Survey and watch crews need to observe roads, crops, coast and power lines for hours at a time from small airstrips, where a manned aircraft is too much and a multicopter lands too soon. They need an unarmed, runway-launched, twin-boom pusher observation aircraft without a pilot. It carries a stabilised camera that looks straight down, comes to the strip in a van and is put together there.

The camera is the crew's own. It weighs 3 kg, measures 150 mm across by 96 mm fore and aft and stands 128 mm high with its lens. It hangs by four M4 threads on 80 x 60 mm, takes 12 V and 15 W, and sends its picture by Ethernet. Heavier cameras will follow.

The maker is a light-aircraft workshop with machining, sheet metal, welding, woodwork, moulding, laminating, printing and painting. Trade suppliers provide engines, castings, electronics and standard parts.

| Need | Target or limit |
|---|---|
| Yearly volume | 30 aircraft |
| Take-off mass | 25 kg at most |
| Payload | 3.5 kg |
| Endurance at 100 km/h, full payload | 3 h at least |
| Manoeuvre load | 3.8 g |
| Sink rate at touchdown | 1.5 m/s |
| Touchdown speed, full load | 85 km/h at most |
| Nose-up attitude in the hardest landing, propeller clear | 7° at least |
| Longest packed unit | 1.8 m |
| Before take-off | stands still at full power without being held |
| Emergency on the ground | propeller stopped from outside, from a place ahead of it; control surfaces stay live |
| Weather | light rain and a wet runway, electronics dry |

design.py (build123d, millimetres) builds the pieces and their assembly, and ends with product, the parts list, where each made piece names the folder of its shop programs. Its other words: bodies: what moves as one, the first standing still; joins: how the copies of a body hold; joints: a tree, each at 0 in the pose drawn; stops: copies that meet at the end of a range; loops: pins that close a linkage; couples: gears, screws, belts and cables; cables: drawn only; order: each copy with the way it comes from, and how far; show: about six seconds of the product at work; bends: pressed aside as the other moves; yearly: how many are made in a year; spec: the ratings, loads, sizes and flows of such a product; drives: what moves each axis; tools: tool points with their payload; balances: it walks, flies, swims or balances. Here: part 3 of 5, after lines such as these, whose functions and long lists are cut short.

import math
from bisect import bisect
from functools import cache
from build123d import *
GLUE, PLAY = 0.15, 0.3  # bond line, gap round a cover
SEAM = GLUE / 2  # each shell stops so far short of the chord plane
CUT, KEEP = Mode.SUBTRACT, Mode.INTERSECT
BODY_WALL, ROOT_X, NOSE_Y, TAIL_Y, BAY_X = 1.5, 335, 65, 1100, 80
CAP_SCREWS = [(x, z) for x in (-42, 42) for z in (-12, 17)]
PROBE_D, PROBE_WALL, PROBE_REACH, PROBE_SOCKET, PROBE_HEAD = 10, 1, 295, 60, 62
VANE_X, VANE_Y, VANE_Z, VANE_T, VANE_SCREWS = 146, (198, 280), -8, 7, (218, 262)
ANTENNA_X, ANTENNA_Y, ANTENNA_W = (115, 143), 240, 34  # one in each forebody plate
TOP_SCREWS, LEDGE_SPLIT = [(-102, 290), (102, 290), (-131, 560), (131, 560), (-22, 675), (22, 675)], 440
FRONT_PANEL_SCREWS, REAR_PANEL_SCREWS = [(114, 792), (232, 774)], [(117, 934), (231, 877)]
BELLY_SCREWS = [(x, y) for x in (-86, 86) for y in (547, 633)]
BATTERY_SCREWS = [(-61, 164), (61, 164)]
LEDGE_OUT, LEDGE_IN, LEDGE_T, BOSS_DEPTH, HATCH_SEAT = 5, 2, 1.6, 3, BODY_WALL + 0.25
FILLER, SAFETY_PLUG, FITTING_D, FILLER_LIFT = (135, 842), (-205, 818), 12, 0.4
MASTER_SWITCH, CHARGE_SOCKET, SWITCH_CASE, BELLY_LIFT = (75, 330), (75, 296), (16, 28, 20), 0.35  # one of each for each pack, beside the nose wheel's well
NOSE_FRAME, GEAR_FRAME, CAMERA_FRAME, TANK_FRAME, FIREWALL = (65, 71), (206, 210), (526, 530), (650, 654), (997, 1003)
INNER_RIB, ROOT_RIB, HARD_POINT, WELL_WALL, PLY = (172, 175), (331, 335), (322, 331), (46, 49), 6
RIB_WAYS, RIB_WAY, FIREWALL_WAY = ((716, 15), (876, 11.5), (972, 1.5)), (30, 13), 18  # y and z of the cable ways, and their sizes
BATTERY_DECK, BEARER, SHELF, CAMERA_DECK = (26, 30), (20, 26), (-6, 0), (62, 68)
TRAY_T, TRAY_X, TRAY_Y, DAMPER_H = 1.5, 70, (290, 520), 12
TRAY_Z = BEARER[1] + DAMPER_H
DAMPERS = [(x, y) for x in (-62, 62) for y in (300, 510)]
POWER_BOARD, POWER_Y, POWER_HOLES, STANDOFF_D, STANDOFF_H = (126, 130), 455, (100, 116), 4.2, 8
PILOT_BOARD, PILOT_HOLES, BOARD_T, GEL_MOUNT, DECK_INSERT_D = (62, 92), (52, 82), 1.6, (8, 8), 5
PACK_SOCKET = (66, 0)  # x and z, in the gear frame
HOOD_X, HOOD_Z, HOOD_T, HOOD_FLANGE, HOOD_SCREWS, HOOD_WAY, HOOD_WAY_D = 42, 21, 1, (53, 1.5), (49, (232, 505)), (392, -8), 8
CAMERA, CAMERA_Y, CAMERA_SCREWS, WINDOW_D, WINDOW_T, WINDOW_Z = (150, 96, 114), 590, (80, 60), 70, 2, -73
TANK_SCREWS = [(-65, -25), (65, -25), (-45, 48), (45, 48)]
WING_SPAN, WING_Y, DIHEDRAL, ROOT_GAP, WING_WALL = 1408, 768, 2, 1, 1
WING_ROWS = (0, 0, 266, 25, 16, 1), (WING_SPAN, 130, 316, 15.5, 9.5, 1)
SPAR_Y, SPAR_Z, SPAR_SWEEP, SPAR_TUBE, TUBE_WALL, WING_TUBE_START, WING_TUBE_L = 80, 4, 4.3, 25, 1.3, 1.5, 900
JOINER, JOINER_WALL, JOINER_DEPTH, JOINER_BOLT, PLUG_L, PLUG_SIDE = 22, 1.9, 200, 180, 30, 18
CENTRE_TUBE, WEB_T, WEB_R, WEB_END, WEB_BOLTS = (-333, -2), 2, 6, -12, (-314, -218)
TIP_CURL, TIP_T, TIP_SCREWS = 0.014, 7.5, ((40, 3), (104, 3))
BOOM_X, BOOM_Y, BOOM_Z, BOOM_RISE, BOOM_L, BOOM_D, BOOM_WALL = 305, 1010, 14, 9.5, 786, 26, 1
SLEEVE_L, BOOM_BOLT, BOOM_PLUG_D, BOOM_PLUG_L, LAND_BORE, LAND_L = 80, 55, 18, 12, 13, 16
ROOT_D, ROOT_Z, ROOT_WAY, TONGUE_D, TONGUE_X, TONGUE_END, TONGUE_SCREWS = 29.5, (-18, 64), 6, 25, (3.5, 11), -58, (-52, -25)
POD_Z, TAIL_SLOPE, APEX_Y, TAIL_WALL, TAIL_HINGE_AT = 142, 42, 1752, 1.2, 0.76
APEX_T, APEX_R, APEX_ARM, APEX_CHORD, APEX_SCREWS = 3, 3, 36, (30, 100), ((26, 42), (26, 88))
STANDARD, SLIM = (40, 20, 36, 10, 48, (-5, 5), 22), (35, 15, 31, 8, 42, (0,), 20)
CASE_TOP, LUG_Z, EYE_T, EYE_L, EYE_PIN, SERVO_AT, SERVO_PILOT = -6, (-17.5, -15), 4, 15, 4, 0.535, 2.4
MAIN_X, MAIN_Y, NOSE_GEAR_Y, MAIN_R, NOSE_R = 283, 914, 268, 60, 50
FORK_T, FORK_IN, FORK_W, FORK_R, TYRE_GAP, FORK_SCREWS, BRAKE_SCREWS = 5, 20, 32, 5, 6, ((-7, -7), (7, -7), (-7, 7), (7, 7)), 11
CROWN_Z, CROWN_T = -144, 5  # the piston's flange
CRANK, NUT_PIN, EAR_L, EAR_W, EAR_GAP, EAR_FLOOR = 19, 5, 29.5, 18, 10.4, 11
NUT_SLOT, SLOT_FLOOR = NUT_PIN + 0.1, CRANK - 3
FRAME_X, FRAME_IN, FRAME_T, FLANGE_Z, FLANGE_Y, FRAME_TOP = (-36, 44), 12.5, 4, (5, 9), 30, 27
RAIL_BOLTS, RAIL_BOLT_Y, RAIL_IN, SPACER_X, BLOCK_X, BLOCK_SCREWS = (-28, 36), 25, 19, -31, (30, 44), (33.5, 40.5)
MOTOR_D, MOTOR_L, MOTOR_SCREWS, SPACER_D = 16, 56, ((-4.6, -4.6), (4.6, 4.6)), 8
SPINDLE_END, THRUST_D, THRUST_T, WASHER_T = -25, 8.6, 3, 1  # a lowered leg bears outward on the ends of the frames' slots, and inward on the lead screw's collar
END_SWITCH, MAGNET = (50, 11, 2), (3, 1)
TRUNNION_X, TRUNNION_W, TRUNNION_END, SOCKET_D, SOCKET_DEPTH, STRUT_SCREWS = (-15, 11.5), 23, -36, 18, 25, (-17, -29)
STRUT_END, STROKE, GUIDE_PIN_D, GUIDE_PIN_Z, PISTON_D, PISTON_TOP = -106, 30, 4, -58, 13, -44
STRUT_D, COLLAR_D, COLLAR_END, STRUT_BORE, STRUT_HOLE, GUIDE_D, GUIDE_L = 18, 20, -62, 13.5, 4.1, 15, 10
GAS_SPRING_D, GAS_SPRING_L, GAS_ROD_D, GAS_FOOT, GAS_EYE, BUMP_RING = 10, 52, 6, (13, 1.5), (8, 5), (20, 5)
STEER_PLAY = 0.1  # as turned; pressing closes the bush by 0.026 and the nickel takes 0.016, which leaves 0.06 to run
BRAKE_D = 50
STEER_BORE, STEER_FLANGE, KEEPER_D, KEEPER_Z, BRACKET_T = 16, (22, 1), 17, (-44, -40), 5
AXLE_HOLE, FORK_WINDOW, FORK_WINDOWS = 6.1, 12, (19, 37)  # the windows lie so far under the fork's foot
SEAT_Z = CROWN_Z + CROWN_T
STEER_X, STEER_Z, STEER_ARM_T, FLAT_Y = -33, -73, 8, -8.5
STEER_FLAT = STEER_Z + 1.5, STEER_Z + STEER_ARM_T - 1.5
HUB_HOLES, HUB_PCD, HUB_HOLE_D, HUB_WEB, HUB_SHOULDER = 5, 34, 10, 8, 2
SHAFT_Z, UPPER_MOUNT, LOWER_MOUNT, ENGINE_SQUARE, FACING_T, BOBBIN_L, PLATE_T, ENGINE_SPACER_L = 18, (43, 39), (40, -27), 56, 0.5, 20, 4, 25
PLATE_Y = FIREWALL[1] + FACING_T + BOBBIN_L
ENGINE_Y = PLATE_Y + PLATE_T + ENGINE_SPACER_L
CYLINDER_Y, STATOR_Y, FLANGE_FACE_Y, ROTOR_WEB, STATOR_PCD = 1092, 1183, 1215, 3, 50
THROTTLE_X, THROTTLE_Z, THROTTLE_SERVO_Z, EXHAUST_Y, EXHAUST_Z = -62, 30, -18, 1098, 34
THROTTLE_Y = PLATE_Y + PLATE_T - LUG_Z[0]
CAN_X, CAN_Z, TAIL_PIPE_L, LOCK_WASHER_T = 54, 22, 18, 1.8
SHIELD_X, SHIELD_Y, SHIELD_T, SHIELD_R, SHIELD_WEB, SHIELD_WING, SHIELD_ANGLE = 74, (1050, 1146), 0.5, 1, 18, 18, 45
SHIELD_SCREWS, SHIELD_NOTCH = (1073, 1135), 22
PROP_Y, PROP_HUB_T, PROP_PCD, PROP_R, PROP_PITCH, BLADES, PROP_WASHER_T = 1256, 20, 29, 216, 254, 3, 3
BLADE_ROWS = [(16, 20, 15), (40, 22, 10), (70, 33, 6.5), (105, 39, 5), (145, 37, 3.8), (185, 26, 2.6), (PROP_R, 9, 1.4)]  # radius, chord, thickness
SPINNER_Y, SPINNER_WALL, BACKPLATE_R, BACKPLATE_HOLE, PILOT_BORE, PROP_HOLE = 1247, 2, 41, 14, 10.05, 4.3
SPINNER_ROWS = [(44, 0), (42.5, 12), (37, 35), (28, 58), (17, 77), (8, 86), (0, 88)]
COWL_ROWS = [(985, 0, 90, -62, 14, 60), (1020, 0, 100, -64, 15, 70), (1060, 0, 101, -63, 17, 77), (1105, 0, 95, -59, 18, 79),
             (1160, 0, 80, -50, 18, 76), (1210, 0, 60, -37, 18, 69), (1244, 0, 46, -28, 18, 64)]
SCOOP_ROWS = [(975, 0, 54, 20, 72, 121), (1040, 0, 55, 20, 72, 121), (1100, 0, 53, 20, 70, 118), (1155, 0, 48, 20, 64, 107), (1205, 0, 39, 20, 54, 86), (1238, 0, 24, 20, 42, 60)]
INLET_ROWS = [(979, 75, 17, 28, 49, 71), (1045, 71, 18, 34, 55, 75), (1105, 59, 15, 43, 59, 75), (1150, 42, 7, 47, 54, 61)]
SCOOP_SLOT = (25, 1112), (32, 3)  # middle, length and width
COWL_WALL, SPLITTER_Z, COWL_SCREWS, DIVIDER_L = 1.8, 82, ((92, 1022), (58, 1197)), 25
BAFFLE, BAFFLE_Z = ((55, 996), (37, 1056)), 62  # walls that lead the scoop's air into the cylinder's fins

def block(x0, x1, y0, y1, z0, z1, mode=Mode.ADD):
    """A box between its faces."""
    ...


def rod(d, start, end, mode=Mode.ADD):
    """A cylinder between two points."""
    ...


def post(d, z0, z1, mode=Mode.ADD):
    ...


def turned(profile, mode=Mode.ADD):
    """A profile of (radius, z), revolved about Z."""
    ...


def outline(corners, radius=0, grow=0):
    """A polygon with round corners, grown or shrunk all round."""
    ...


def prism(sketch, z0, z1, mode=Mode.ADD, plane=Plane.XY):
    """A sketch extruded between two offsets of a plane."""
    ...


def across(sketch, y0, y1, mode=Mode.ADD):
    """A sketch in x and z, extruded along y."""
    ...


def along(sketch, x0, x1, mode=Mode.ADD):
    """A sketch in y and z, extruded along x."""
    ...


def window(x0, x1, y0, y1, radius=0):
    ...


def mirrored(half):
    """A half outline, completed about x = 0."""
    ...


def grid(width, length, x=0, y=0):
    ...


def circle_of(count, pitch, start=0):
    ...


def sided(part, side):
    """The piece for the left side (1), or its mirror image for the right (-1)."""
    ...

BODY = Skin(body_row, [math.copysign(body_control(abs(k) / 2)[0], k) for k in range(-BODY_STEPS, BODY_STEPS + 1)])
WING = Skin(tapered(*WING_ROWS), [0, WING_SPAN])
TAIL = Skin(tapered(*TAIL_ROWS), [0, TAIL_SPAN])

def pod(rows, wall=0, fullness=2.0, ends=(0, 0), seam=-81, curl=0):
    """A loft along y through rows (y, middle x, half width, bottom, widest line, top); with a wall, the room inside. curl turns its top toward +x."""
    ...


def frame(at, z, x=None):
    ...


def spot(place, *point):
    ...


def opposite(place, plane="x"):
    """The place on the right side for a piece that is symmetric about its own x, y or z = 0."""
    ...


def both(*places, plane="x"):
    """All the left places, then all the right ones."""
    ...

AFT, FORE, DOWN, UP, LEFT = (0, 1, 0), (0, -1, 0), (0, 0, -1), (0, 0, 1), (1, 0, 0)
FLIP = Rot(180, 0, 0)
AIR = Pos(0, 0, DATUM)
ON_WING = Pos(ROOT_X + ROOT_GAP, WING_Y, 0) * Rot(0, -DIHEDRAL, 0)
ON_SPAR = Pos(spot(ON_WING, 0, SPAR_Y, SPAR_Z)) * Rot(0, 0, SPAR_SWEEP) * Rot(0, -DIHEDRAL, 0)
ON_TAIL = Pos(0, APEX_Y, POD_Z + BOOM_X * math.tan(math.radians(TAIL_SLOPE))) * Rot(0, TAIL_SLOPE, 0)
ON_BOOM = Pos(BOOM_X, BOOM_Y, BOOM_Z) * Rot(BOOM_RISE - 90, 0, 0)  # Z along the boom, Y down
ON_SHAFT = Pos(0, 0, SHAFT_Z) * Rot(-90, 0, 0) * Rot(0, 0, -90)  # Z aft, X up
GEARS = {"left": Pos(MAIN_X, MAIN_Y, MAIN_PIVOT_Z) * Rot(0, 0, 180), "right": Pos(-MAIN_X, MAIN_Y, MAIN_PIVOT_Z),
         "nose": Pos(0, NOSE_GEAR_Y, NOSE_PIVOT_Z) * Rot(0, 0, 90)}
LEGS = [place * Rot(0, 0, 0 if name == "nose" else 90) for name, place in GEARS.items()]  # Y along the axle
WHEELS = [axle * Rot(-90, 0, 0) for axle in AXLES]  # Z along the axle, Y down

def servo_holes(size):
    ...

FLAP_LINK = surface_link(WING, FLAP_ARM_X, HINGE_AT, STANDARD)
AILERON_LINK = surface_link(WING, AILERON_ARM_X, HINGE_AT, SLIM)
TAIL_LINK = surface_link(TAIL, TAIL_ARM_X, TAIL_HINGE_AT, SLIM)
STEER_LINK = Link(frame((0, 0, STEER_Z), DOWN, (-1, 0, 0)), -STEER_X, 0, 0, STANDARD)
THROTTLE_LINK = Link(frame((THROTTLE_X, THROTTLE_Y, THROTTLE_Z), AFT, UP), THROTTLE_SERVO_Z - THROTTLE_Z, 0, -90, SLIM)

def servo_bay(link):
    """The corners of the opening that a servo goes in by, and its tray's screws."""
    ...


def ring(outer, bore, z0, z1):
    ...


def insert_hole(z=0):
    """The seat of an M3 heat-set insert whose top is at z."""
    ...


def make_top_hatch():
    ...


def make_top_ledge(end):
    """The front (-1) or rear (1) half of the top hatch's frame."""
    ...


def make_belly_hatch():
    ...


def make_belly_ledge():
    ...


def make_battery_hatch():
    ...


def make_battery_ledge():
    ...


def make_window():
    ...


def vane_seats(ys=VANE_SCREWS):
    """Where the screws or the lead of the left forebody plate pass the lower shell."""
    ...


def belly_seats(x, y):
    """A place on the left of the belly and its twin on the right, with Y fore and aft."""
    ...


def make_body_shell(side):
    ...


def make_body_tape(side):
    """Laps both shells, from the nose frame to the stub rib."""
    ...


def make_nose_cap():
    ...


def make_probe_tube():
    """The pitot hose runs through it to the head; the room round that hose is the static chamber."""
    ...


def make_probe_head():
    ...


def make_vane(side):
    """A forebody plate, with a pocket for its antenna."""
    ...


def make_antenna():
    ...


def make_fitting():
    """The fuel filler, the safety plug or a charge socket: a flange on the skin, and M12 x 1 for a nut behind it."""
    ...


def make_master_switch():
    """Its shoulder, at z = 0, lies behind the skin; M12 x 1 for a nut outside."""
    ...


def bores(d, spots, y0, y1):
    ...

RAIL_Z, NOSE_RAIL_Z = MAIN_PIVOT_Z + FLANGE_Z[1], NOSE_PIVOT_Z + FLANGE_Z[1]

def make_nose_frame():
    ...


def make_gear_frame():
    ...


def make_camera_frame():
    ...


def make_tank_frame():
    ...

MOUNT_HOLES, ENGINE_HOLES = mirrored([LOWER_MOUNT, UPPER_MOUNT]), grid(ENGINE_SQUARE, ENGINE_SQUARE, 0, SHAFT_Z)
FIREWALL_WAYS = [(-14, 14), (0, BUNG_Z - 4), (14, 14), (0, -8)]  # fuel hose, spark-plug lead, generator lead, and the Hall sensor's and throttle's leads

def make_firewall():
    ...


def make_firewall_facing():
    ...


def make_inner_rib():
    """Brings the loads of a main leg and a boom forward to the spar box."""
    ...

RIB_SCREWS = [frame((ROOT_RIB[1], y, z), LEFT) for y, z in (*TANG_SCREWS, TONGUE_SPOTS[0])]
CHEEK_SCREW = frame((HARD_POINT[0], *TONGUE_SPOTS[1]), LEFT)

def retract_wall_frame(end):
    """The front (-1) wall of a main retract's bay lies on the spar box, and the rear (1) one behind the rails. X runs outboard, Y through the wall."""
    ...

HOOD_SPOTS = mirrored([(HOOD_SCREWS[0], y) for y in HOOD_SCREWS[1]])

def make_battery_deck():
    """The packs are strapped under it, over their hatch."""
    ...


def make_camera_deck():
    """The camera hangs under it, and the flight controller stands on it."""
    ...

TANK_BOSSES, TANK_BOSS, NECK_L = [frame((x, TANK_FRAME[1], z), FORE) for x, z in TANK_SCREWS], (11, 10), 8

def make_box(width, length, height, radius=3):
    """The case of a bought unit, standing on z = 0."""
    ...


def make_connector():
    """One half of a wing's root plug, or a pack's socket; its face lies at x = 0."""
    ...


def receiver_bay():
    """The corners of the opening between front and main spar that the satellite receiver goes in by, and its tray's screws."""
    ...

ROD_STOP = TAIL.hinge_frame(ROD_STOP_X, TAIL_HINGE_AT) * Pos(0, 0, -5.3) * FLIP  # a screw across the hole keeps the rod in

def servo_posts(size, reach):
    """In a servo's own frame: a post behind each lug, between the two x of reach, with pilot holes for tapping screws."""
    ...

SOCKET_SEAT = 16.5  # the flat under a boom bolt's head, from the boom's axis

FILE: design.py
def make_apex_joiner():
    """A bent strip that plugs into both tail halves."""
    with BuildPart() as part:
        with Locations(Rot(0, TAIL_SLOPE, 0)):
            block(-5, APEX_ARM, *APEX_CHORD, -APEX_T / 2, APEX_T / 2)
            with Locations(APEX_SCREWS):
                post(3, -APEX_T, APEX_T, CUT)  # M3
        split(bisect_by=Plane.YZ)
        mirror(about=Plane.YZ)
        ridge = part.edges().filter_by(Axis.Y).filter_by_position(Axis.X, -0.1, 0.1).sort_by(Axis.Z)
        fillet(ridge[-1], APEX_R + APEX_T)
        fillet(part.edges().filter_by(Axis.Y).filter_by_position(Axis.X, -0.1, 0.1).sort_by(Axis.Z)[0], APEX_R)
    return part.part


# ---------------------------------------------------------------- retracts

FRAME_OUTLINE = [(FRAME_X[0], 3), (-12, -8), (12, -8), (FRAME_X[1], 3), (FRAME_X[1], FRAME_TOP), (FRAME_X[0], FRAME_TOP)]
FRAME_SCREWS, BUSH_D, PIVOT_D = (SPACER_X, *BLOCK_SCREWS), 8, 6


def make_side_frame(side):
    """Built lying flat: y is the retract's height, z runs outward from the inner face."""
    with BuildPart() as part:
        prism(outline(FRAME_OUTLINE, 2), 0, FRAME_T)
        block(*FRAME_X, *FLANGE_Z, 0, FLANGE_Y - FRAME_IN)
        with BuildSketch():
            Circle(BUSH_D / 2)
            with Locations((0, CRANK)):
                SlotCenterToCenter(2 * CRANK, NUT_SLOT)
            with Locations([(x, CRANK) for x in FRAME_SCREWS]):
                Circle(1.7)
        extrude(amount=FRAME_T, mode=CUT)
        bores(4.5, [(x, RAIL_BOLT_Y - FRAME_IN) for x in RAIL_BOLTS], *FLANGE_Z)
    return sided(part.part, side)


BUSH_OUTSIDE, BUSH_BORE = [(BUSH_D / 2 - 0.3, FRAME_T), (BUSH_D / 2 + 0.015, FRAME_T - 0.3), (BUSH_D / 2 + 0.015, 0), (5.5, 0), (5.5, -0.9)], PIVOT_D + 0.05

def bored(outside, bore):
    """A turned piece with a plain bore."""
    with BuildPart() as part:
        turned([(bore / 2, outside[0][1]), *outside, (bore / 2, outside[-1][1])])
    return part.part


def sleeve_profile(d, length):
    return [(d / 2 - 0.3, length), (d / 2, length - 0.3), (d / 2, 0)]


def make_pivot_bush():
    return bored(BUSH_OUTSIDE, BUSH_BORE)


FRAME_SPACER, ENGINE_SPACER = (sleeve_profile(SPACER_D, 2 * FRAME_IN), 3), (sleeve_profile(12, ENGINE_SPACER_L), 5.3)
AXLE_SPACER, BEARING_SPACER = (sleeve_profile(9, FORK_IN - HUB_WEB), AXLE_HOLE), (sleeve_profile(9, 2 * HUB_SHOULDER), AXLE_HOLE)


def make_frame_spacer():
    return bored(*FRAME_SPACER)  # M3 through


BLOCK_H, BLOCK_BORE, MOTOR_HOLE = 14, 6.4, 2.2
THRUST_BORE, THRUST_DEPTH = THRUST_D + 0.4, THRUST_T + WASHER_T + 0.25


def make_motor_block():
    """Built about the lead screw, along Z."""
    length = BLOCK_X[1] - BLOCK_X[0]
    with BuildPart() as part:
        with BuildSketch():
            RectangleRounded(BLOCK_H, 2 * FRAME_IN, 1)
            Circle(BLOCK_BORE / 2, mode=CUT)
            with Locations(MOTOR_SCREWS):
                Circle(MOTOR_HOLE / 2, mode=CUT)
        extrude(amount=length)
        post(THRUST_BORE, length - THRUST_DEPTH, length, CUT)
        bores(3, [(0, x - BLOCK_X[0]) for x in BLOCK_SCREWS], -FRAME_IN, FRAME_IN)  # M3
    return part.part


def make_gear_motor():
    with BuildPart() as part:
        turned([(0, 0), (MOTOR_D / 2, 0), (MOTOR_D / 2, 22), (7.7, 22.5), (7.7, MOTOR_L - 6), (6.5, MOTOR_L - 6), (6.5, MOTOR_L), (0, MOTOR_L)])
        post(5.04, 0, 10, CUT)
        with Locations(MOTOR_SCREWS):
            post(2, 0, 5, CUT)
    return part.part


def make_spindle():
    with BuildPart() as part:
        post(6, SPINDLE_END - BLOCK_X[1], -0.1)
        post(THRUST_D, -0.2 - THRUST_T, -0.2)
        post(5, -0.1, 9.9)
    return part.part


NUT_END = FRAME_IN + FRAME_T - 0.5
NUT_HALF = [(NUT_PIN / 2 - 0.3, NUT_END), (NUT_PIN / 2, NUT_END - 0.3), (NUT_PIN / 2, 5), (5.5, 5)]


def make_drive_nut():
    with BuildPart() as part:
        turned([(0, NUT_END), *NUT_HALF, *((r, -z) for r, z in NUT_HALF[::-1]), (0, -NUT_END)])
        rod(6, (-6, 0, 0), (6, 0, 0), CUT)  # M6
        post(MAGNET[0] + 0.05, NUT_END - MAGNET[1], NUT_END, CUT)
    return part.part


def make_end_switch():
    """Lies over the near frame's slot, and reads the nut's magnet at both ends."""
    return make_box(*END_SWITCH, 1)


ON_EARS = Rot(0, 45, 0)  # a trunnion is built with its ears along Z


def trunnion_outline():
    """In x and z."""
    foot = [tuple(spot(ON_EARS.inverse(), x, 0, TRUNNION_END))[::2] for x in TRUNNION_X]
    back, throat = ((side * EAR_W / 2, math.sqrt(2) * x - side * EAR_W / 2) for side, x in zip((-1, 1), TRUNNION_X))
    with BuildSketch() as sketch:
        Polygon(*foot, throat, (EAR_W / 2, EAR_L), (-EAR_W / 2, EAR_L), back, align=None)
        fillet(sketch.vertices().sort_by_distance(throat)[0], 4.5)
    return sketch.sketch


def make_trunnion():
    floor = TRUNNION_END + SOCKET_DEPTH
    with BuildPart() as part:
        across(trunnion_outline(), -TRUNNION_W / 2, TRUNNION_W / 2)
        block(-20, 20, -EAR_GAP / 2, EAR_GAP / 2, EAR_FLOOR, 40, CUT)
        block(-NUT_SLOT / 2, NUT_SLOT / 2, -20, 20, SLOT_FLOOR, 40, CUT)  # the nut's pins push on its flanks
        bores(PIVOT_D, [(0, 0)], -TRUNNION_W, TRUNNION_W)
        post(4, 0, EAR_FLOOR, CUT)  # M4, locks the pivot pin
        with Locations(ON_EARS.inverse()):
            turned([(0, TRUNNION_END), (SOCKET_D / 2, TRUNNION_END), (SOCKET_D / 2, floor), (0, floor + 0.3 * SOCKET_D)], CUT)
            for z in STRUT_SCREWS:
                rod(4, (-20, 0, z), (0, 0, z), CUT)  # M4
    return part.part


# ---------------------------------------------------------------- legs and wheels

SPIGOT_TOP, GUIDE_TOP, STRUT_R = TRUNNION_END + SOCKET_DEPTH - 1, PISTON_TOP + 1, STRUT_D / 2 - 0.02
GUIDES = STRUT_END, PISTON_TOP - GUIDE_L  # the lower ends of a leg's two bushes
PISTON_R, PISTON_BORE, GUIDE_SLOT, CROWN_R, ROOT_CHAMFER = PISTON_D / 2 - 0.02, GAS_SPRING_D + 0.2, GUIDE_PIN_D + 0.1, 14, 0.8
PISTON_OUTSIDE = [(PISTON_R - 0.5, PISTON_TOP), (PISTON_R, PISTON_TOP - 0.5), (PISTON_R, SEAT_Z + ROOT_CHAMFER), (PISTON_R + ROOT_CHAMFER, SEAT_Z),
                  (CROWN_R, SEAT_Z), (CROWN_R, CROWN_Z)]
GUIDE_PIN_SEAT = GUIDE_PIN_D - 0.02  # a press fit
STEER_BUSH_L = SPIGOT_TOP - TRUNNION_END
STEER_BUSH = [(SOCKET_D / 2 - 0.3, STEER_BUSH_L), (SOCKET_D / 2 + 0.02, STEER_BUSH_L - 0.3), (SOCKET_D / 2 + 0.02, 0), (STEER_FLANGE[0] / 2, 0), (STEER_FLANGE[0] / 2, -STEER_FLANGE[1])]


def strut_outside(steers):
    """From the spigot's top down. The nose strut's collar bears on its bush's flange."""
    r, shoulder = ((STEER_BORE - STEER_PLAY) / 2, TRUNNION_END - STEER_FLANGE[1]) if steers else (SOCKET_D / 2 - 0.025, TRUNNION_END)
    return [(r - 0.5, SPIGOT_TOP), (r, SPIGOT_TOP - 0.5), (r, shoulder), (COLLAR_D / 2, shoulder), (COLLAR_D / 2, COLLAR_END),
            (STRUT_R, COLLAR_END), (STRUT_R, STRUT_END + 0.3), (STRUT_R - 0.3, STRUT_END)]


def make_strut(steers):
    """Two screws pin a main strut in its trunnion; the nose strut has a groove for its keeper, below the bearing, and a flat for its arm."""
    cone = 0.3 * (GUIDE_D - STRUT_BORE)
    with BuildPart() as part:
        turned([(STRUT_BORE / 2, SPIGOT_TOP), *strut_outside(steers), (GUIDE_D / 2, STRUT_END), (GUIDE_D / 2, GUIDE_TOP), (STRUT_BORE / 2, GUIDE_TOP + cone)])
        bores(GUIDE_PIN_SEAT, [(0, GUIDE_PIN_Z)], -COLLAR_D, COLLAR_D)
        if steers:
            add(ring(COLLAR_D + 1, KEEPER_D, *KEEPER_Z), mode=CUT)
            block(-5, 5, -STRUT_D, FLAT_Y, *STEER_FLAT, CUT)
        else:
            for z in STRUT_SCREWS:
                rod(STRUT_HOLE, (-SOCKET_D, 0, z), (0, 0, z), CUT)
    return part.part


def make_steering_bush():
    return bored(STEER_BUSH, STEER_BORE)


def make_piston():
    """It holds the gas spring, whose foot lies between flange and fork and whose eye is on the guide pin; its slots ride on that pin."""
    with BuildPart() as part:
        add(bored(PISTON_OUTSIDE, PISTON_BORE))
        post(GAS_FOOT[0] + 0.2, CROWN_Z, CROWN_Z + GAS_FOOT[1] + 0.05, CUT)
        with BuildSketch(Plane.XZ):
            with Locations((0, GUIDE_PIN_Z - STROKE / 2)):
                SlotCenterToCenter(STROKE, GUIDE_SLOT, rotation=90)
        extrude(amount=PISTON_D, both=True, mode=CUT)
        with Locations(FORK_SCREWS):
            post(4, CROWN_Z, SEAT_Z, CUT)  # M4
    return part.part


def make_gas_spring():
    with BuildPart() as part:
        post(GAS_SPRING_D, CROWN_Z, CROWN_Z + GAS_SPRING_L)
        post(GAS_FOOT[0], CROWN_Z, CROWN_Z + GAS_FOOT[1])
        post(GAS_ROD_D + 0.05, CROWN_Z + 10, CROWN_Z + GAS_SPRING_L, CUT)
    return part.part


def make_gas_rod():
    with BuildPart() as part:
        post(GAS_ROD_D, CROWN_Z + GAS_SPRING_L - 10, GUIDE_PIN_Z)
        rod(GAS_EYE[0], *((0, k * GAS_EYE[1] / 2, GUIDE_PIN_Z) for k in (-1, 1)))
        bores(GUIDE_PIN_D + 0.05, [(0, GUIDE_PIN_Z)], -GAS_EYE[1], GAS_EYE[1])
    return part.part


def make_bump_ring():
    """Meets the strut 2 before the end of the stroke."""
    (d, high), r = BUMP_RING, PISTON_R
    with BuildPart() as part:
        turned([(r, high), (d / 2, high), (d / 2, 0), (r + ROOT_CHAMFER, 0), (r, ROOT_CHAMFER)])
    return part.part


def make_fork_leg(radius):
    """One side of the fork for a wheel of that radius, built about the axle along Y; its foot lies under the piston's flange."""
    reach = radius + TYRE_GAP
    out, top = FORK_IN + FORK_T, reach + FORK_T
    with BuildPart() as part:
        along(window(-out, out, -40, top, FORK_R + FORK_T), -FORK_W / 2, FORK_W / 2)
        along(window(-FORK_IN, FORK_IN, -50, reach, FORK_R), -FORK_W, FORK_W, CUT)
        with BuildSketch(Plane.XZ):
            with Locations((0, 50)):
                SlotCenterToCenter(100, FORK_W, rotation=90)
        extrude(amount=out + 1, both=True, mode=KEEP)
        split(bisect_by=Plane.XZ.offset(SEAM))
        bores(AXLE_HOLE, [(0, 0)], -out, out)
        if radius == MAIN_R:
            bores(3.4, [(0, -BRAKE_SCREWS), (0, BRAKE_SCREWS)], -out, 0)
        bores(FORK_WINDOW, [(0, reach - z) for z in FORK_WINDOWS], -out, out)
        with Locations(FORK_SCREWS):
            post(4.5, reach, top, CUT)
    return part.part


HUB_HALF, RIM_R, LIP_R, LIP_T = 14, 28, 31, 2
TYRE_BOND = 0.05  # each tyre is bonded to its rim, so that it neither slips under the brake nor lifts at speed
BEARING_SEAT, HUB_BORE = 18.99, 16  # M7, for a 626 bearing
HUB_INSIDE = [(BRAKE_D / 2 + 1, HUB_HALF), (BRAKE_D / 2 + 1, HUB_WEB), (BEARING_SEAT / 2 + 0.3, HUB_WEB), (BEARING_SEAT / 2, HUB_WEB - 0.3), (BEARING_SEAT / 2, HUB_SHOULDER), (HUB_BORE / 2, HUB_SHOULDER)]


def make_hub():
    half = [*HUB_INSIDE[::-1], (LIP_R, HUB_HALF), (LIP_R, HUB_HALF - LIP_T), (RIM_R, HUB_HALF - LIP_T)]
    with BuildPart() as part:
        turned(half + [(r, -z) for r, z in half[::-1]])
        with Locations(circle_of(HUB_HOLES, HUB_PCD)):
            post(HUB_HOLE_D, -10, 10, CUT)
    return part.part


def make_tyre(radius, width):
    bore = RIM_R + TYRE_BOND
    with BuildPart() as part:
        with BuildSketch(Plane.XZ) as section:
            Polygon((bore, LIP_T - HUB_HALF), (LIP_R + 0.2, LIP_T - HUB_HALF), (LIP_R + 5, -width / 2), (radius, -width / 2),
                    (radius, width / 2), (LIP_R + 5, width / 2), (LIP_R + 0.2, HUB_HALF - LIP_T), (bore, HUB_HALF - LIP_T), align=None)
            fillet(section.vertices().group_by(Axis.X)[-1], 0.4 * width)
        revolve(axis=Axis.Z)
    return part.part


def make_axle():
    """ISO 7379 shoulder screw, 6 x 50, M5."""
    out = FORK_IN + FORK_T
    with BuildPart() as part:
        turned([(0, -out - 4.5), (5, -out - 4.5), (5, -out), (3, -out), (3, out - 0.1), (2.5, out - 0.1), (2.5, out + 9.5), (0, out + 9.5)])
        with BuildSketch(Plane.XY.offset(-out - 4.5)):
            RegularPolygon(1.5, 6, major_radius=False)
        extrude(amount=2.5, mode=CUT)
    return part.part


def make_brake_coil():
    with BuildPart() as part:
        add(ring(BRAKE_D, 10, -FORK_IN, -HUB_WEB - 2))
        with Locations((0, -BRAKE_SCREWS), (0, BRAKE_SCREWS)):
            post(3, -FORK_IN, -FORK_IN + 7, CUT)
    return part.part


def make_brake_disc():
    """The armature; its pegs sit in the hub's holes."""
    with BuildPart() as part:
        add(ring(BRAKE_D, 20, -HUB_WEB - 1.8, -HUB_WEB))
        with Locations(circle_of(HUB_HOLES, HUB_PCD)):
            post(HUB_HOLE_D - 0.1, -HUB_WEB, 4 - HUB_WEB)
    return part.part


def steering_arm_outline():
    hub = STRUT_D / 2 + 1.7
    with BuildSketch() as sketch:
        Circle(hub)
        with Locations((0, (STANDARD[-1] - 9) / 2)):
            SlotCenterToCenter(STANDARD[-1] + 9, 9, rotation=90)
        fillet([v for v in sketch.vertices() if abs(math.hypot(v.X, v.Y) - hub) < 0.01 and abs(v.X) < 5], 3.5)
    return sketch.sketch


def make_steering_arm():
    with BuildPart() as part:
        prism(steering_arm_outline(), 0, STEER_ARM_T)
        post(STRUT_D, 0, STEER_ARM_T, CUT)
        with Locations((0, STANDARD[-1])):
            post(3, 0, STEER_ARM_T, CUT)  # M3
        rod(3, (0, -15, STEER_ARM_T / 2), (0, 0, STEER_ARM_T / 2), CUT)  # M3
    return part.part


def make_steering_bracket():
    """Carries the steering servo; its forked keeper lies in the strut's groove, and holds the leg in."""
    x, z = TRUNNION_X[0], STEER_Z - LUG_Z[0]
    with BuildPart() as part:
        along(outline([(10, -11), (-10, -11), (-10, -36), (-17.5, z + 9), (-17.5, z), (37.5, z), (37.5, z + 9), (10, -30)]), x - BRACKET_T, x)
        with Locations(STEER_LINK.case):
            servo_posts(STANDARD, (-9, 9))
        for y0, y1 in ((-17.5, -10.3), (30.3, 37.5)):
            block(STEER_X + 9, x - 2, y0, y1, z, z + 9)
        block(x - 1, 5, -FRAME_IN + 0.5, FRAME_IN - 0.5, KEEPER_Z[0] + PLAY, KEEPER_Z[1] - PLAY)
        with BuildSketch(Plane.XY.offset(KEEPER_Z[0])):
            with Locations((5, 0)):
                SlotCenterToCenter(10, KEEPER_D + 2 * PLAY)
        extrude(amount=KEEPER_Z[1] - KEEPER_Z[0], mode=CUT)
        for height in STRUT_SCREWS:
            rod(4.3, (x - BRACKET_T, 0, height), (x, 0, height), CUT)
    return part.part


# ---------------------------------------------------------------- power unit

def make_engine_plate():
    faces = PLATE_Y, PLATE_Y + PLATE_T
    length, width, _, shaft, _, _, _ = SLIM
    with BuildPart() as part:
        across(outline([(-75, -29), (-63, -41), (54, -41), (54, 54), (-54, 54), (-75, 24)], 7), *faces)
        bores(5.5, MOUNT_HOLES + ENGINE_HOLES, *faces)
        bores(52, [(0, SHAFT_Z)], *faces)
        with Locations(THROTTLE_LINK.case):
            block(-width / 2 - 0.2, width / 2 + 0.2, -shaft - 0.2, length - shaft + 0.2, LUG_Z[0] - PLATE_T, LUG_Z[0], CUT)
            with Locations(servo_holes(SLIM)):
                post(3, LUG_Z[0] - PLATE_T, LUG_Z[0], CUT)  # M3
    return part.part


def make_engine():
    """Crankcase, finned cylinder, plug and carburettor, built in place."""
    with BuildPart() as part:
        with Locations(ON_SHAFT):
            turned([(0, ENGINE_Y), (29, ENGINE_Y), (31, ENGINE_Y + 10), (31, 1122), (19, 1140), (17, STATOR_Y - 9), (29, STATOR_Y - 8), (29, STATOR_Y),
                    (17, STATOR_Y), (17, FLANGE_FACE_Y - 11), (0, FLANGE_FACE_Y - 11)])
            post(15.04, STATOR_Y - 20, FLANGE_FACE_Y, CUT)
            with Locations(circle_of(3, STATOR_PCD)):
                post(3, STATOR_Y - 8, STATOR_Y, CUT)
        for x, z in ENGINE_HOLES:
            rod(12, (x, ENGINE_Y, z), (x, ENGINE_Y + 10, z))
            rod(10, (x, ENGINE_Y + 5, z), (0, ENGINE_Y + 5, SHAFT_Z))
        bores(5, ENGINE_HOLES, ENGINE_Y, ENGINE_Y + 10)
        with Locations((0, CYLINDER_Y)):
            post(46, SHAFT_Z, 102)
            for z in range(56, 100, 6):
                prism(window(-31, 31, -31, 31, 14), z, z + 2)
        rod(14, (0, CYLINDER_Y - 15, 92), (0, CYLINDER_Y - 62, 98))
        block(20, 34, CYLINDER_Y - 22, CYLINDER_Y + 22, 44, 55)
        for y in MUFFLER_SCREWS:
            rod(4, (24, y, MUFFLER_Z), (34, y, MUFFLER_Z), CUT)
        rod(20, (-20, CYLINDER_Y - 12, THROTTLE_Z - 4), (-84, CYLINDER_Y - 12, THROTTLE_Z - 4))
        block(THROTTLE_X - 14, THROTTLE_X + 14, CYLINDER_Y - 30, CYLINDER_Y + 4, THROTTLE_Z - 18, THROTTLE_Z + 10)
        rod(9, (THROTTLE_X, THROTTLE_Y + 9, THROTTLE_Z), (THROTTLE_X, CYLINDER_Y - 20, THROTTLE_Z))
        rod(5.04, (THROTTLE_X, THROTTLE_Y, THROTTLE_Z), (THROTTLE_X, CYLINDER_Y - 4, THROTTLE_Z), CUT)
    return part.part


MUFFLER_SCREWS, MUFFLER_Z = (CYLINDER_Y - 16, CYLINDER_Y + 16), 49.5
ON_EXHAUST, TAIL_PIPE_THREAD = frame((90, EXHAUST_Y, EXHAUST_Z), (1, 0, 0.13), AFT), 10
SHIELD_SEATS = [frame((SHIELD_X, y, CAN_Z), LEFT) for y in SHIELD_SCREWS]


def make_muffler():
    with BuildPart() as part:
        with Locations(frame((CAN_X, CYLINDER_Y + 12, CAN_Z), AFT)):
            turned([(0, -42), (11, -42), (16, -37), (16, 37), (11, 42), (0, 42)])
        block(34, 38, CYLINDER_Y - 22, CYLINDER_Y + 22, 44, 55)
        rod(12, (41, CYLINDER_Y, 47), (56, CYLINDER_Y, 26))
        rod(11, (35, CYLINDER_Y, MUFFLER_Z), (44, CYLINDER_Y, MUFFLER_Z))
        with Locations(ON_EXHAUST):
            post(15, -30, 0)
            post(12, -TAIL_PIPE_THREAD - 4, 0, CUT)
        for y in MUFFLER_SCREWS:
            rod(4.5, (34, y, MUFFLER_Z), (38, y, MUFFLER_Z), CUT)
        with Locations(SHIELD_SEATS):
            post(8, -8, 0)
            post(3, -7, 0, CUT)
    return part.part


def make_heat_shield():
    """Stands between the muffler and the shell, bay wall and cowling, with air on both sides; the outlet passes its notch. Built with its web on z = 0."""
    run, drop = (SHIELD_WING * f(math.radians(SHIELD_ANGLE)) for f in (math.cos, math.sin))
    with BuildPart() as part:
        with BuildSketch(Plane.XZ):
            with BuildLine():
                FilletPolyline(*mirrored([(-SHIELD_WEB / 2 - run, -drop), (-SHIELD_WEB / 2, 0)]), radius=SHIELD_R)
                offset(amount=SHIELD_T, side=Side.LEFT)
            make_face()
        extrude(amount=SHIELD_Y[0] - SHIELD_Y[1])
        with Locations((0, -SHIELD_Y[0])):
            block(-40, 1, EXHAUST_Y - SHIELD_NOTCH / 2, EXHAUST_Y + SHIELD_NOTCH / 2, -20, 2, CUT)
            with Locations([(0, y) for y in SHIELD_SCREWS]):
                post(3.4, -1, 2, CUT)
    return part.part


def make_tail_pipe():
    """Screws into the muffler through the cowling's ring, and leads the exhaust past the nylon."""
    with BuildPart() as part:
        turned([(5, -TAIL_PIPE_THREAD), (6, -TAIL_PIPE_THREAD), (6, 0), (7.5, 0), (7.5, TAIL_PIPE_L), (5, TAIL_PIPE_L)])
        block(-8, 8, -0.8, 0.8, TAIL_PIPE_L - 2, TAIL_PIPE_L, CUT)
    return part.part


def make_throttle_lever():
    with BuildPart() as part:
        with BuildSketch(Plane.XY.offset(-3)):
            with Locations((0, SLIM[-1] / 2)):
                SlotCenterToCenter(SLIM[-1], 8, rotation=90)
            with Locations((0, SLIM[-1])):
                Circle(1.5, mode=CUT)
        extrude(amount=3)
        post(5, -1, CYLINDER_Y - THROTTLE_Y - 4.1)
    return part.part


def make_crankshaft():
    """What stands out of the crankcase: a 10 pilot and a flange with four M4."""
    with BuildPart() as part:
        post(15, STATOR_Y - 19.9, FLANGE_FACE_Y - 10)
        post(37, FLANGE_FACE_Y - 10, FLANGE_FACE_Y)
        post(10, FLANGE_FACE_Y, PROP_Y + PROP_HUB_T + 6)
        with Locations(circle_of(4, PROP_PCD, 45)):
            post(4, FLANGE_FACE_Y - 10, FLANGE_FACE_Y, CUT)
    return part.part


def make_stator():
    with BuildPart() as part:
        add(ring(62, 38, STATOR_Y, STATOR_Y + 18))
        with Locations(circle_of(3, STATOR_PCD)):
            post(3.4, STATOR_Y, STATOR_Y + 18, CUT)
            post(6.2, STATOR_Y + 6, STATOR_Y + 18, CUT)
    return part.part


def hub_holes(z0, z1):
    post(PILOT_BORE, z0, z1, CUT)
    with Locations(circle_of(4, PROP_PCD, 45)):
        post(PROP_HOLE, z0, z1, CUT)


def make_rotor():
    end = FLANGE_FACE_Y + ROTOR_WEB
    with BuildPart() as part:
        turned([(0, end), (32, end), (35, end - 3), (35, STATOR_Y + 2), (31.4, STATOR_Y + 2), (31.4, FLANGE_FACE_Y), (0, FLANGE_FACE_Y)])
        hub_holes(FLANGE_FACE_Y, end)
    return part.part


BACKPLATE_OUTSIDE = [(18.5, FLANGE_FACE_Y + ROTOR_WEB), (19, FLANGE_FACE_Y + ROTOR_WEB + 0.5), (19, SPINNER_Y), (BACKPLATE_R, SPINNER_Y), (BACKPLATE_R, PROP_Y)]
SPINNER_SCREW_Y, BACKPLATE_HOLES = (SPINNER_Y + PROP_Y) / 2, circle_of(6, 60, 30)
SPINNER_SCREWS = [Rot(0, 0, 60 + 120 * k) * frame((BACKPLATE_R + 2, 0, SPINNER_SCREW_Y), LEFT) for k in range(BLADES)]


def make_backplate():
    with BuildPart() as part:
        turned([(0, BACKPLATE_OUTSIDE[0][1]), *BACKPLATE_OUTSIDE, (0, PROP_Y)])
        hub_holes(FLANGE_FACE_Y, PROP_Y)
        with Locations(BACKPLATE_HOLES):
            post(BACKPLATE_HOLE, SPINNER_Y, PROP_Y, CUT)
        with Locations(SPINNER_SCREWS):
            post(3, -12, 0, CUT)  # M3
    return part.part


def make_prop_washer():
    with BuildPart() as part:
        post(40, 0, PROP_WASHER_T)
        post(10.3, 0, PROP_WASHER_T, CUT)
        hub_holes(0, PROP_WASHER_T)
    return part.part


def make_propeller():
    sections = []
    for r, chord, thick in BLADE_ROWS:
        twist = min(math.degrees(math.atan(PROP_PITCH / (2 * math.pi * r))), 36)
        sections.append(Pos(r, 0, PROP_HUB_T / 2 + 1) * Rot(-twist, 0, 0) * Wire([Edge.make_ellipse(chord / 2, thick / 2, Plane.YZ)]))
    with BuildPart() as part:
        post(44, 0, PROP_HUB_T)
        with PolarLocations(0, BLADES):
            add(Solid.make_loft(sections))
        hub_holes(-1, PROP_HUB_T + 1)
    return part.part


def make_spinner():
    def cone(rows):
        edge = Edge.make_spline([(r, 0, SPINNER_Y + z) for r, z in rows], tangents=[(-0.08, 0, 1), (-1, 0, 0.05)])
        foot = Vector(0, 0, (edge @ 0).Z)
        return Solid.revolve(Face(Wire([edge, Edge.make_line(edge @ 1, foot), Edge.make_line(foot, edge @ 0)])), 360, Axis.Z)

    room = [(40.5, 9), (35, 34.5), (26.2, 57), (15.5, 75.7), (7.2, 84.2), (0, 88 - SPINNER_WALL)]
    with BuildPart() as part:
        add(cone(SPINNER_ROWS))
        add(cone(room), mode=CUT)
        post(2 * BACKPLATE_R + 0.2, SPINNER_Y, PROP_Y, CUT)
        with PolarLocations(0, BLADES):
            along(window(-14, 14, SPINNER_Y - 10, PROP_Y + PROP_HUB_T + 3, 6), 20, 50, CUT)
        with Locations(SPINNER_SCREWS):
            post(3.4, -5, 0, CUT)
            post(6.2, 0, 3, CUT)
    return part.part


def cowl_blank(side):
    """The cowling's skin before it is split; the upper has the top scoop and two shoulder inlets."""
    inlets, seam = [INLET_ROWS, [(y, -x, *rest) for y, x, *rest in INLET_ROWS]], 9 - 90 * side
    with BuildPart() as part:
        add(pod(COWL_ROWS, fullness=2.4, seam=seam))
        if side > 0:
            add(pod(SCOOP_ROWS, fullness=3.4))
            add([pod(rows) for rows in inlets])
        add(pod(COWL_ROWS, COWL_WALL + 0.3, 2.4, (COWL_WALL, 1), seam), mode=CUT)
        if side > 0:
            add(pod(SCOOP_ROWS, COWL_WALL + 0.3, 3.4, (-1, -3)), mode=CUT)
            add([pod(rows, COWL_WALL, ends=(-1, -3)) for rows in inlets], mode=CUT)
    return part.part


def cowl_vanes():
    """Inside the upper cowling: two baffles in the scoop, and an upright divider in each shoulder inlet."""
    (y, x, *_), ((x0, y0), (x1, y1)) = INLET_ROWS[0], BAFFLE
    with BuildPart() as baffle:
        prism(outline([(x0, y0), (x1, y1), (x1 + COWL_WALL, y1), (x0 + COWL_WALL, y0)]), BAFFLE_Z, 150)
        add(pod(SCOOP_ROWS, COWL_WALL / 2, 3.4), mode=KEEP)
    with BuildPart() as divider:
        block(x - COWL_WALL / 2, x + COWL_WALL / 2, y + 1, y + DIVIDER_L, 0, 150)
        add(pod(INLET_ROWS, COWL_WALL / 2), mode=KEEP)
    return [sided(vane.part, side) for vane in (baffle, divider) for side in (1, -1)]


COWL_HEAD_Z, COWL_INSERT_Z = (-22, -8), (24, 0.1)


def make_cowl(side):
    with BuildPart() as part:
        add(cowl_blank(side))
        if side > 0:
            add(cowl_vanes())
        block(-150, 150, 900, 1300, side * 0.1, side * 150, KEEP)
        for (x, y), head, top in zip(COWL_SCREWS, COWL_HEAD_Z, COWL_INSERT_Z):
            with Locations((x, y), (-x, y)):
                post(14, side * 0.1, top + 8 if side > 0 else head)
        add(BODY.half(side, -0.1), mode=CUT)
        for (x, y), head, top in zip(COWL_SCREWS, COWL_HEAD_Z, COWL_INSERT_Z):
            with Locations((x, y), (-x, y)):
                if side > 0:
                    post(5, 0, top, CUT)
                    with Locations(FLIP):
                        insert_hole(-top)
                else:
                    post(3.4, head, 0, CUT)
                    post(6.5, -60, head, CUT)
        if side > 0:
            block(-53.2, 53.2, SCOOP_ROWS[0][0], CYLINDER_Y - 68, SPLITTER_Z - COWL_WALL, SPLITTER_Z)  # floor of the cooling duct
            with Locations(frame((94.5, EXHAUST_Y, EXHAUST_Z), (1, 0.2, 0.2))):
                turned([(13, -1), (18, -2.5), (18, 1.5), (16.5, 3), (13, 3)])
                post(26, -8, 8, CUT)
            middle, size = SCOOP_SLOT
            with BuildSketch(Plane.XY.offset(SPLITTER_Z)):
                with Locations(middle):
                    SlotOverall(*size, rotation=90)
            extrude(amount=50, mode=CUT)
        else:
            for x in (-27, 0, 27):
                prism(window(x - 10, x + 10, 1120, 1190, 8), -70, -25, CUT)  # cooling air outlets
    return part.part


# ---------------------------------------------------------------- places, left side first

def within(places, *parts):
    return [place * part for place in places for part in parts]


def sides(place, *parts, plane="x"):
    return both(*(place * part for part in parts), plane=plane)


def pair(faces):
    """A flat piece that is built in place on the left, and its twin on the right."""
    return [Pos(), Pos(-sum(faces), 0, 0)]


def in_wings(x):
    """A rib that is built in place about x in the left wing, and its twin in the right."""
    return [ON_WING, opposite(ON_WING) * Pos(-2 * x, 0, 0)]


RETRACTS = list(GEARS.values())
NOSE = GEARS["nose"]
WINGS, TAILS, TIPS = both(ON_WING), both(ON_TAIL), both(ON_WING * Pos(WING_SPAN, WING_ROWS[1][1], 0))
# name: link, where it stands, whether it is mirrored
LINKS = {"left flap": (FLAP_LINK, ON_WING, False), "right flap": (FLAP_LINK, ON_WING, True),
         "left aileron": (AILERON_LINK, ON_WING, False), "right aileron": (AILERON_LINK, ON_WING, True),
         "left ruddervator": (TAIL_LINK, ON_TAIL, False), "right ruddervator": (TAIL_LINK, ON_TAIL, True),
         "steering": (STEER_LINK, NOSE, False), "throttle": (THROTTLE_LINK, Pos(), False)}


def linked(name, part):
    """The places of one part of a link."""
    link, base, right = LINKS[name]
    places = getattr(link, part)
    return [opposite(base * p) if right else base * p for p in (places if isinstance(places, list) else [places])]


def of_links(part, size=None, names=LINKS):
    return [p for name in names if size in (None, LINKS[name][0].size) for p in linked(name, part)]


def seats(skin, side, screws, base=Pos(), right=False):
    places = [base * skin.seat(x, y, side) for x, y in screws]
    return [opposite(p) for p in places] if right else places


# name: the piece that holds the inserts, and the screws' places on the skin
COVERS = {"Belly hatch": ("Belly ledge", seats(BODY, -1, BELLY_SCREWS)), "Battery hatch": ("Battery ledge", seats(BODY, -1, BATTERY_SCREWS))}
for hand, right in (("Left", False), ("Right", True)):
    COVERS |= {f"{hand} front panel": (f"{hand} front ledge", seats(BODY, 1, FRONT_PANEL_SCREWS, right=right)),
               f"{hand} rear panel": (f"{hand} rear ledge", seats(BODY, 1, REAR_PANEL_SCREWS, right=right)),
               f"{hand} flap tray": (f"{hand} flap ledge", seats(WING, -1, servo_bay(FLAP_LINK)[1], ON_WING, right)),
               f"{hand} aileron tray": (f"{hand} aileron ledge", seats(WING, -1, servo_bay(AILERON_LINK)[1], ON_WING, right)),
               f"{hand} tail tray": (f"{hand} tail half", seats(TAIL, -1, servo_bay(TAIL_LINK)[1], ON_TAIL, right))}
COVERS["Receiver tray"] = "Receiver ledge", seats(WING, -1, receiver_bay()[1], ON_WING)
COVER_SEATS = [p for _, places in COVERS.values() for p in places]
TOP_SEATS = seats(BODY, 1, TOP_SCREWS)
BOOM_ENDS = both(ON_BOOM, ON_BOOM * Pos(0, 0, BOOM_L) * Rot(0, 180, 0))
THROUGH_WEBS = SPAR_TUBE / 2 + WEB_T
WEB_HEADS = sides(ON_SPAR, *(frame((x, -THROUGH_WEBS, 0), FORE) for x in (*WEB_BOLTS, -JOINER_BOLT)))
FLANGE_HOLES = [(x, y) for x in RAIL_BOLTS for y in (-RAIL_BOLT_Y, RAIL_BOLT_Y)]
RAIL_HEADS = within([NOSE], *(Pos(x, y, FLANGE_Z[1] + PLY + 0.8) for x, y in FLANGE_HOLES))

FITTINGS = [BODY.seat(*FILLER, 1), BODY.seat(*SAFETY_PLUG, 1)]
SWITCHES, CHARGE_SOCKETS = within(belly_seats(*MASTER_SWITCH), Pos(0, 0, -BODY_WALL - BELLY_LIFT)), belly_seats(*CHARGE_SOCKET)
PACK_SOCKETS = both(frame((PACK_SOCKET[0], GEAR_FRAME[0] - 4, PACK_SOCKET[1]), UP, FORE), plane="y")
RETRACT_WALLS = {end: both(retract_wall_frame(end), plane="y") for end in (-1, 1)}
ON_RAIL = FLANGE_Z[1] - FLANGE_Z[0] + PLY
FRAME_FACES = [frame((0, -FRAME_IN, 0), FORE, LEFT), frame((0, FRAME_IN, 0), AFT, (-1, 0, 0))]
ON_BLOCK = frame((BLOCK_X[0], 0, CRANK), LEFT, UP)
ON_MOTOR = ON_BLOCK * Pos(0, 0, BLOCK_X[1] - BLOCK_X[0])
BEARINGS = within(WHEELS, Pos(0, 0, HUB_SHOULDER), FLIP * Pos(0, 0, HUB_SHOULDER))
COWL_SPOTS = [(k * x, y, head, top) for (x, y), head, top in zip(COWL_SCREWS, COWL_HEAD_Z, COWL_INSERT_Z) for k in (1, -1)]
BOARD_Z, PILOT_Z = TRAY_Z + STANDOFF_H, CAMERA_DECK[1] + GEL_MOUNT[1]

AT = {
    "Cap insert": [frame((x, NOSE_Y, z), AFT) for x, z in CAP_SCREWS],
    "Cap screw": [frame((x, NOSE_FRAME[1], z), AFT) for x, z in CAP_SCREWS],
    "Plate screw": [p * Pos(0, 0, -BODY_WALL - 0.05) * FLIP for p in both(*vane_seats())],
    "Cover insert": within(COVER_SEATS, Pos(0, 0, -BOSS_DEPTH)),
    "Cover screw": within(COVER_SEATS, Pos(0, 0, -0.2)),
    "Hatch insert": within(TOP_SEATS, Pos(0, 0, -HATCH_SEAT)),
    "Hatch screw": within(TOP_SEATS, Pos(0, 0, 0.02)),
    "Main rail": both(*(Pos(0, MAIN_Y + k * RAIL_BOLT_Y, RAIL_Z) for k in (-1, 1)), plane="y"),
    "Web bolt": WEB_HEADS,
    "Web nut": within(WEB_HEADS, Pos(0, 0, -2 * THROUGH_WEBS) * FLIP),
    "Wing bolt": sides(ON_SPAR, frame((JOINER_BOLT, 0, -SPAR_TUBE / 2), DOWN)),
    "Tank insert": TANK_BOSSES,
    "Tank screw": [frame((x, TANK_FRAME[0], z), FORE) for x, z in TANK_SCREWS],
    "Damper": [Pos(x, y, BEARER[1]) for x, y in DAMPERS],
    "Damper nut": [Pos(x, y, BEARER[0]) * FLIP for x, y in DAMPERS],
    "Tray screw": [Pos(x, y, TRAY_Z + TRAY_T) for x, y in DAMPERS],
    "Standoff": [Pos(x, y, TRAY_Z) for x, y in grid(*POWER_HOLES, 0, POWER_Y)],
    "Board screw": [Pos(x, y, BOARD_Z + BOARD_T) for x, y in grid(*POWER_HOLES, 0, POWER_Y)],
    "Hood screw": [Pos(x, y, NOSE_RAIL_Z + PLY + HOOD_FLANGE[1]) for x, y in HOOD_SPOTS],
    **dict.fromkeys(("Deck insert", "Gel mount"), [Pos(x, y, CAMERA_DECK[1]) for x, y in grid(*PILOT_HOLES, 0, CAMERA_Y)]),
    "Controller screw": [Pos(x, y, PILOT_Z + BOARD_T) for x, y in grid(*PILOT_HOLES, 0, CAMERA_Y)],
    "Panel nut": within(FITTINGS, Pos(0, 0, -BODY_WALL - 0.1) * FLIP),
    "Switch nut": belly_seats(*MASTER_SWITCH),
    "Socket nut": within(CHARGE_SOCKETS, Pos(0, 0, -BODY_WALL - BELLY_LIFT - 0.25) * FLIP),
    "Rib grommet": both(*(frame((INNER_RIB[0], y, z), LEFT, AFT) for y, z in RIB_WAYS), plane="y"),
    "Firewall grommet": [frame((x, FIREWALL[0], z), AFT) for x, z in FIREWALL_WAYS],
    "Camera screw": [Pos(x, y, CAMERA_DECK[1]) for x, y in grid(*CAMERA_SCREWS, 0, CAMERA_Y)],
    "Tip screw": sides(ON_WING, *(frame((WING_SPAN + TIP_T, WING_ROWS[1][1] + y, z), LEFT) for y, z in TIP_SCREWS)),
    "Servo screw": of_links("screws", names=list(LINKS)[:-1]),
    "Throttle screw": linked("throttle", "screws"),
    "Link screw": of_links("pin_screws"),
    "Eye end": of_links("eyes"),
    "Horn insert": [linked(name, "pins")[1] for name in list(LINKS)[:6]],
    "Boom bolt": [end * frame((0, seat, BOOM_BOLT), AFT) for end, seat in zip(BOOM_ENDS, 2 * (ROOT_D / 2, SOCKET_SEAT))],
    "Tang screw": both(*RIB_SCREWS[:2]),
    "Root screw": both(RIB_SCREWS[2]),
    "Cheek screw": both(CHEEK_SCREW),
    "Apex screw": sides(ON_TAIL, *(frame((x, y, -7.5), DOWN) for x, y in APEX_SCREWS)),
    "Rod stop": sides(ON_TAIL, ROD_STOP),
    "Pivot bush": within(RETRACTS, *FRAME_FACES),
    "Frame screw": within(RETRACTS, *(frame((x, k * (FRAME_IN + FRAME_T), CRANK), (0, k, 0)) for k in (-1, 1) for x in FRAME_SCREWS)),
    "Motor screw": within(RETRACTS, *(ON_BLOCK * Pos(*at) * FLIP for at in MOTOR_SCREWS)),
    "Main strut screw": within(RETRACTS[:2], *(frame((TRUNNION_X[0], 0, z), (-1, 0, 0)) for z in STRUT_SCREWS)),
    "Nose strut screw": within([NOSE], *(frame((TRUNNION_X[0] - BRACKET_T, 0, z), (-1, 0, 0)) for z in STRUT_SCREWS)),
    "Set screw": [NOSE * frame((0, FLAT_Y - 6, STEER_Z + STEER_ARM_T / 2), FORE)],
    "Pivot screw": within(RETRACTS, ON_EARS * Pos(0, 0, EAR_FLOOR)),
    "Rail screw": within(RETRACTS[:2], *(frame((x, y, FLANGE_Z[0]), DOWN) for x, y in FLANGE_HOLES)),
    "Rail bolt": RAIL_HEADS,
    "Rail washer": within(RAIL_HEADS, FLIP),
    "Rail nut": within(RAIL_HEADS, Pos(0, 0, -ON_RAIL - 0.8) * FLIP),
    "Fork screw": within(LEGS, *(frame((x, y, CROWN_Z - FORK_T), DOWN) for x, y in FORK_SCREWS)),
    "Axle spacer": within(WHEELS, Pos(0, 0, HUB_WEB), FLIP * Pos(0, 0, HUB_WEB)),
    "Axle nut": within(WHEELS, Pos(0, 0, FORK_IN + FORK_T)),
    "Brake screw": within(WHEELS[:2], *(frame((0, y, -FORK_IN - FORK_T), DOWN) for y in (-BRAKE_SCREWS, BRAKE_SCREWS))),
    "Rubber mount": [frame((x, PLATE_Y - BOBBIN_L, z), AFT) for x, z in MOUNT_HOLES],
    "Firewall washer": [frame((x, FIREWALL[0], z), FORE) for x, z in MOUNT_HOLES],
    "Firewall screw": [frame((x, FIREWALL[0] - 1, z), FORE) for x, z in MOUNT_HOLES],
    "Mount screw": [frame((x, PLATE_Y + PLATE_T, z), AFT) for x, z in MOUNT_HOLES],
    "Engine spacer": [frame((x, PLATE_Y + PLATE_T, z), AFT) for x, z in ENGINE_HOLES],
    "Engine bolt": [frame((x, PLATE_Y, z), FORE) for x, z in ENGINE_HOLES],
    "Lock washer": [frame((38, y, MUFFLER_Z), LEFT) for y in MUFFLER_SCREWS],
    "Muffler screw": [frame((38 + LOCK_WASHER_T, y, MUFFLER_Z), LEFT) for y in MUFFLER_SCREWS],
    "Shield screw": within(SHIELD_SEATS, Pos(0, 0, SHIELD_T)),
    "Stator screw": [ON_SHAFT * Pos(x, y, STATOR_Y + 6) for x, y in circle_of(3, STATOR_PCD)],
    "Propeller bolt": [ON_SHAFT * Pos(x, y, PROP_Y + PROP_HUB_T + PROP_WASHER_T) for x, y in circle_of(4, PROP_PCD, 45)],
    "Spinner screw": within([ON_SHAFT], *SPINNER_SCREWS),
    "Cowl insert": [Pos(x, y, top) * FLIP for x, y, _, top in COWL_SPOTS],
    "Front cowl screw": [Pos(x, y, head) * FLIP for x, y, head, _ in COWL_SPOTS[:2]],
    "Rear cowl screw": [Pos(x, y, head) * FLIP for x, y, head, _ in COWL_SPOTS[2:]],
}


def copies(part, places=(Pos(),)):
    """A piece at each of its places, lifted onto the wheels."""
    return [AIR * place * part for place in places]


def rubber_mount():
    with BuildPart() as part:
        post(20, 0, BOBBIN_L)
        post(5, 0, 7, CUT)
        post(5, BOBBIN_L - 7, BOBBIN_L, CUT)
    return part.part


def pushrod(link):
    with BuildPart() as part:
        post(3, -link.rod_l, 0)
    return part.part


if __name__ == "__main__":
    insert = ring(4, 3, -4, 0)
    assembly = Compound(children=[
        AIR * make_body_shell(-1),  # Lower shell-1
        AIR * make_body_shell(1),  # Upper shell-1
        AIR * make_body_tape(1),  # Left body tape-1
        AIR * make_body_tape(-1),  # Right body tape-1
        AIR * make_nose_cap(),  # Nose cap-1
        AIR * frame((0, PROBE_SOCKET, 0), FORE) * make_probe_tube(),  # Probe tube-1
        AIR * frame((0, PROBE_HEAD - PROBE_REACH, 0), FORE) * make_probe_head(),  # Probe head-1
        AIR * make_vane(1),  # Left forebody plate-1
        AIR * make_vane(-1),  # Right forebody plate-1
        *copies(make_antenna(), both(Pos(0, ANTENNA_Y, VANE_Z), plane="y")),  # Antenna
        AIR * make_top_hatch(),  # Top hatch-1
        AIR * make_top_ledge(-1),  # Front hatch ledge-1
        AIR * make_top_ledge(1),  # Rear hatch ledge-1
        AIR * make_belly_hatch(),  # Belly hatch-1
        AIR * make_belly_ledge(),  # Belly ledge-1
        AIR * Pos(0, CAMERA_Y, WINDOW_Z) * make_window(),  # Camera window-1
        AIR * make_battery_hatch(),  # Battery hatch-1
        AIR * make_battery_ledge(),  # Battery ledge-1
        AIR * FITTINGS[0] * Pos(0, 0, FILLER_LIFT) * make_fitting(),  # Fuel filler-1
        AIR * FITTINGS[1] * make_fitting(),  # Safety plug-1
        *copies(make_master_switch(), SWITCHES),  # Master switch
        AIR * CHARGE_SOCKETS[0] * make_fitting(),  # Servo charge socket-1
        AIR * CHARGE_SOCKETS[1] * make_fitting(),  # Main charge socket-1
        AIR * PACK_SOCKETS[0] * make_connector(),  # Servo pack socket-1
        AIR * PACK_SOCKETS[1] * make_connector(),  # Main pack socket-1
        AIR * make_nose_frame(),  # Nose frame-1
        AIR * make_gear_frame(),  # Gear frame-1
        AIR * make_camera_frame(),  # Camera frame-1
        AIR * make_tank_frame(),  # Tank frame-1
        AIR * make_firewall(),  # Firewall-1
        AIR * make_firewall_facing(),  # Firewall facing-1
        AIR * make_battery_deck(),  # Battery deck-1
        AIR * make_camera_deck(),  # Camera deck-1
        *copies(make_inner_rib(), pair(INNER_RIB)),  # Inner rib
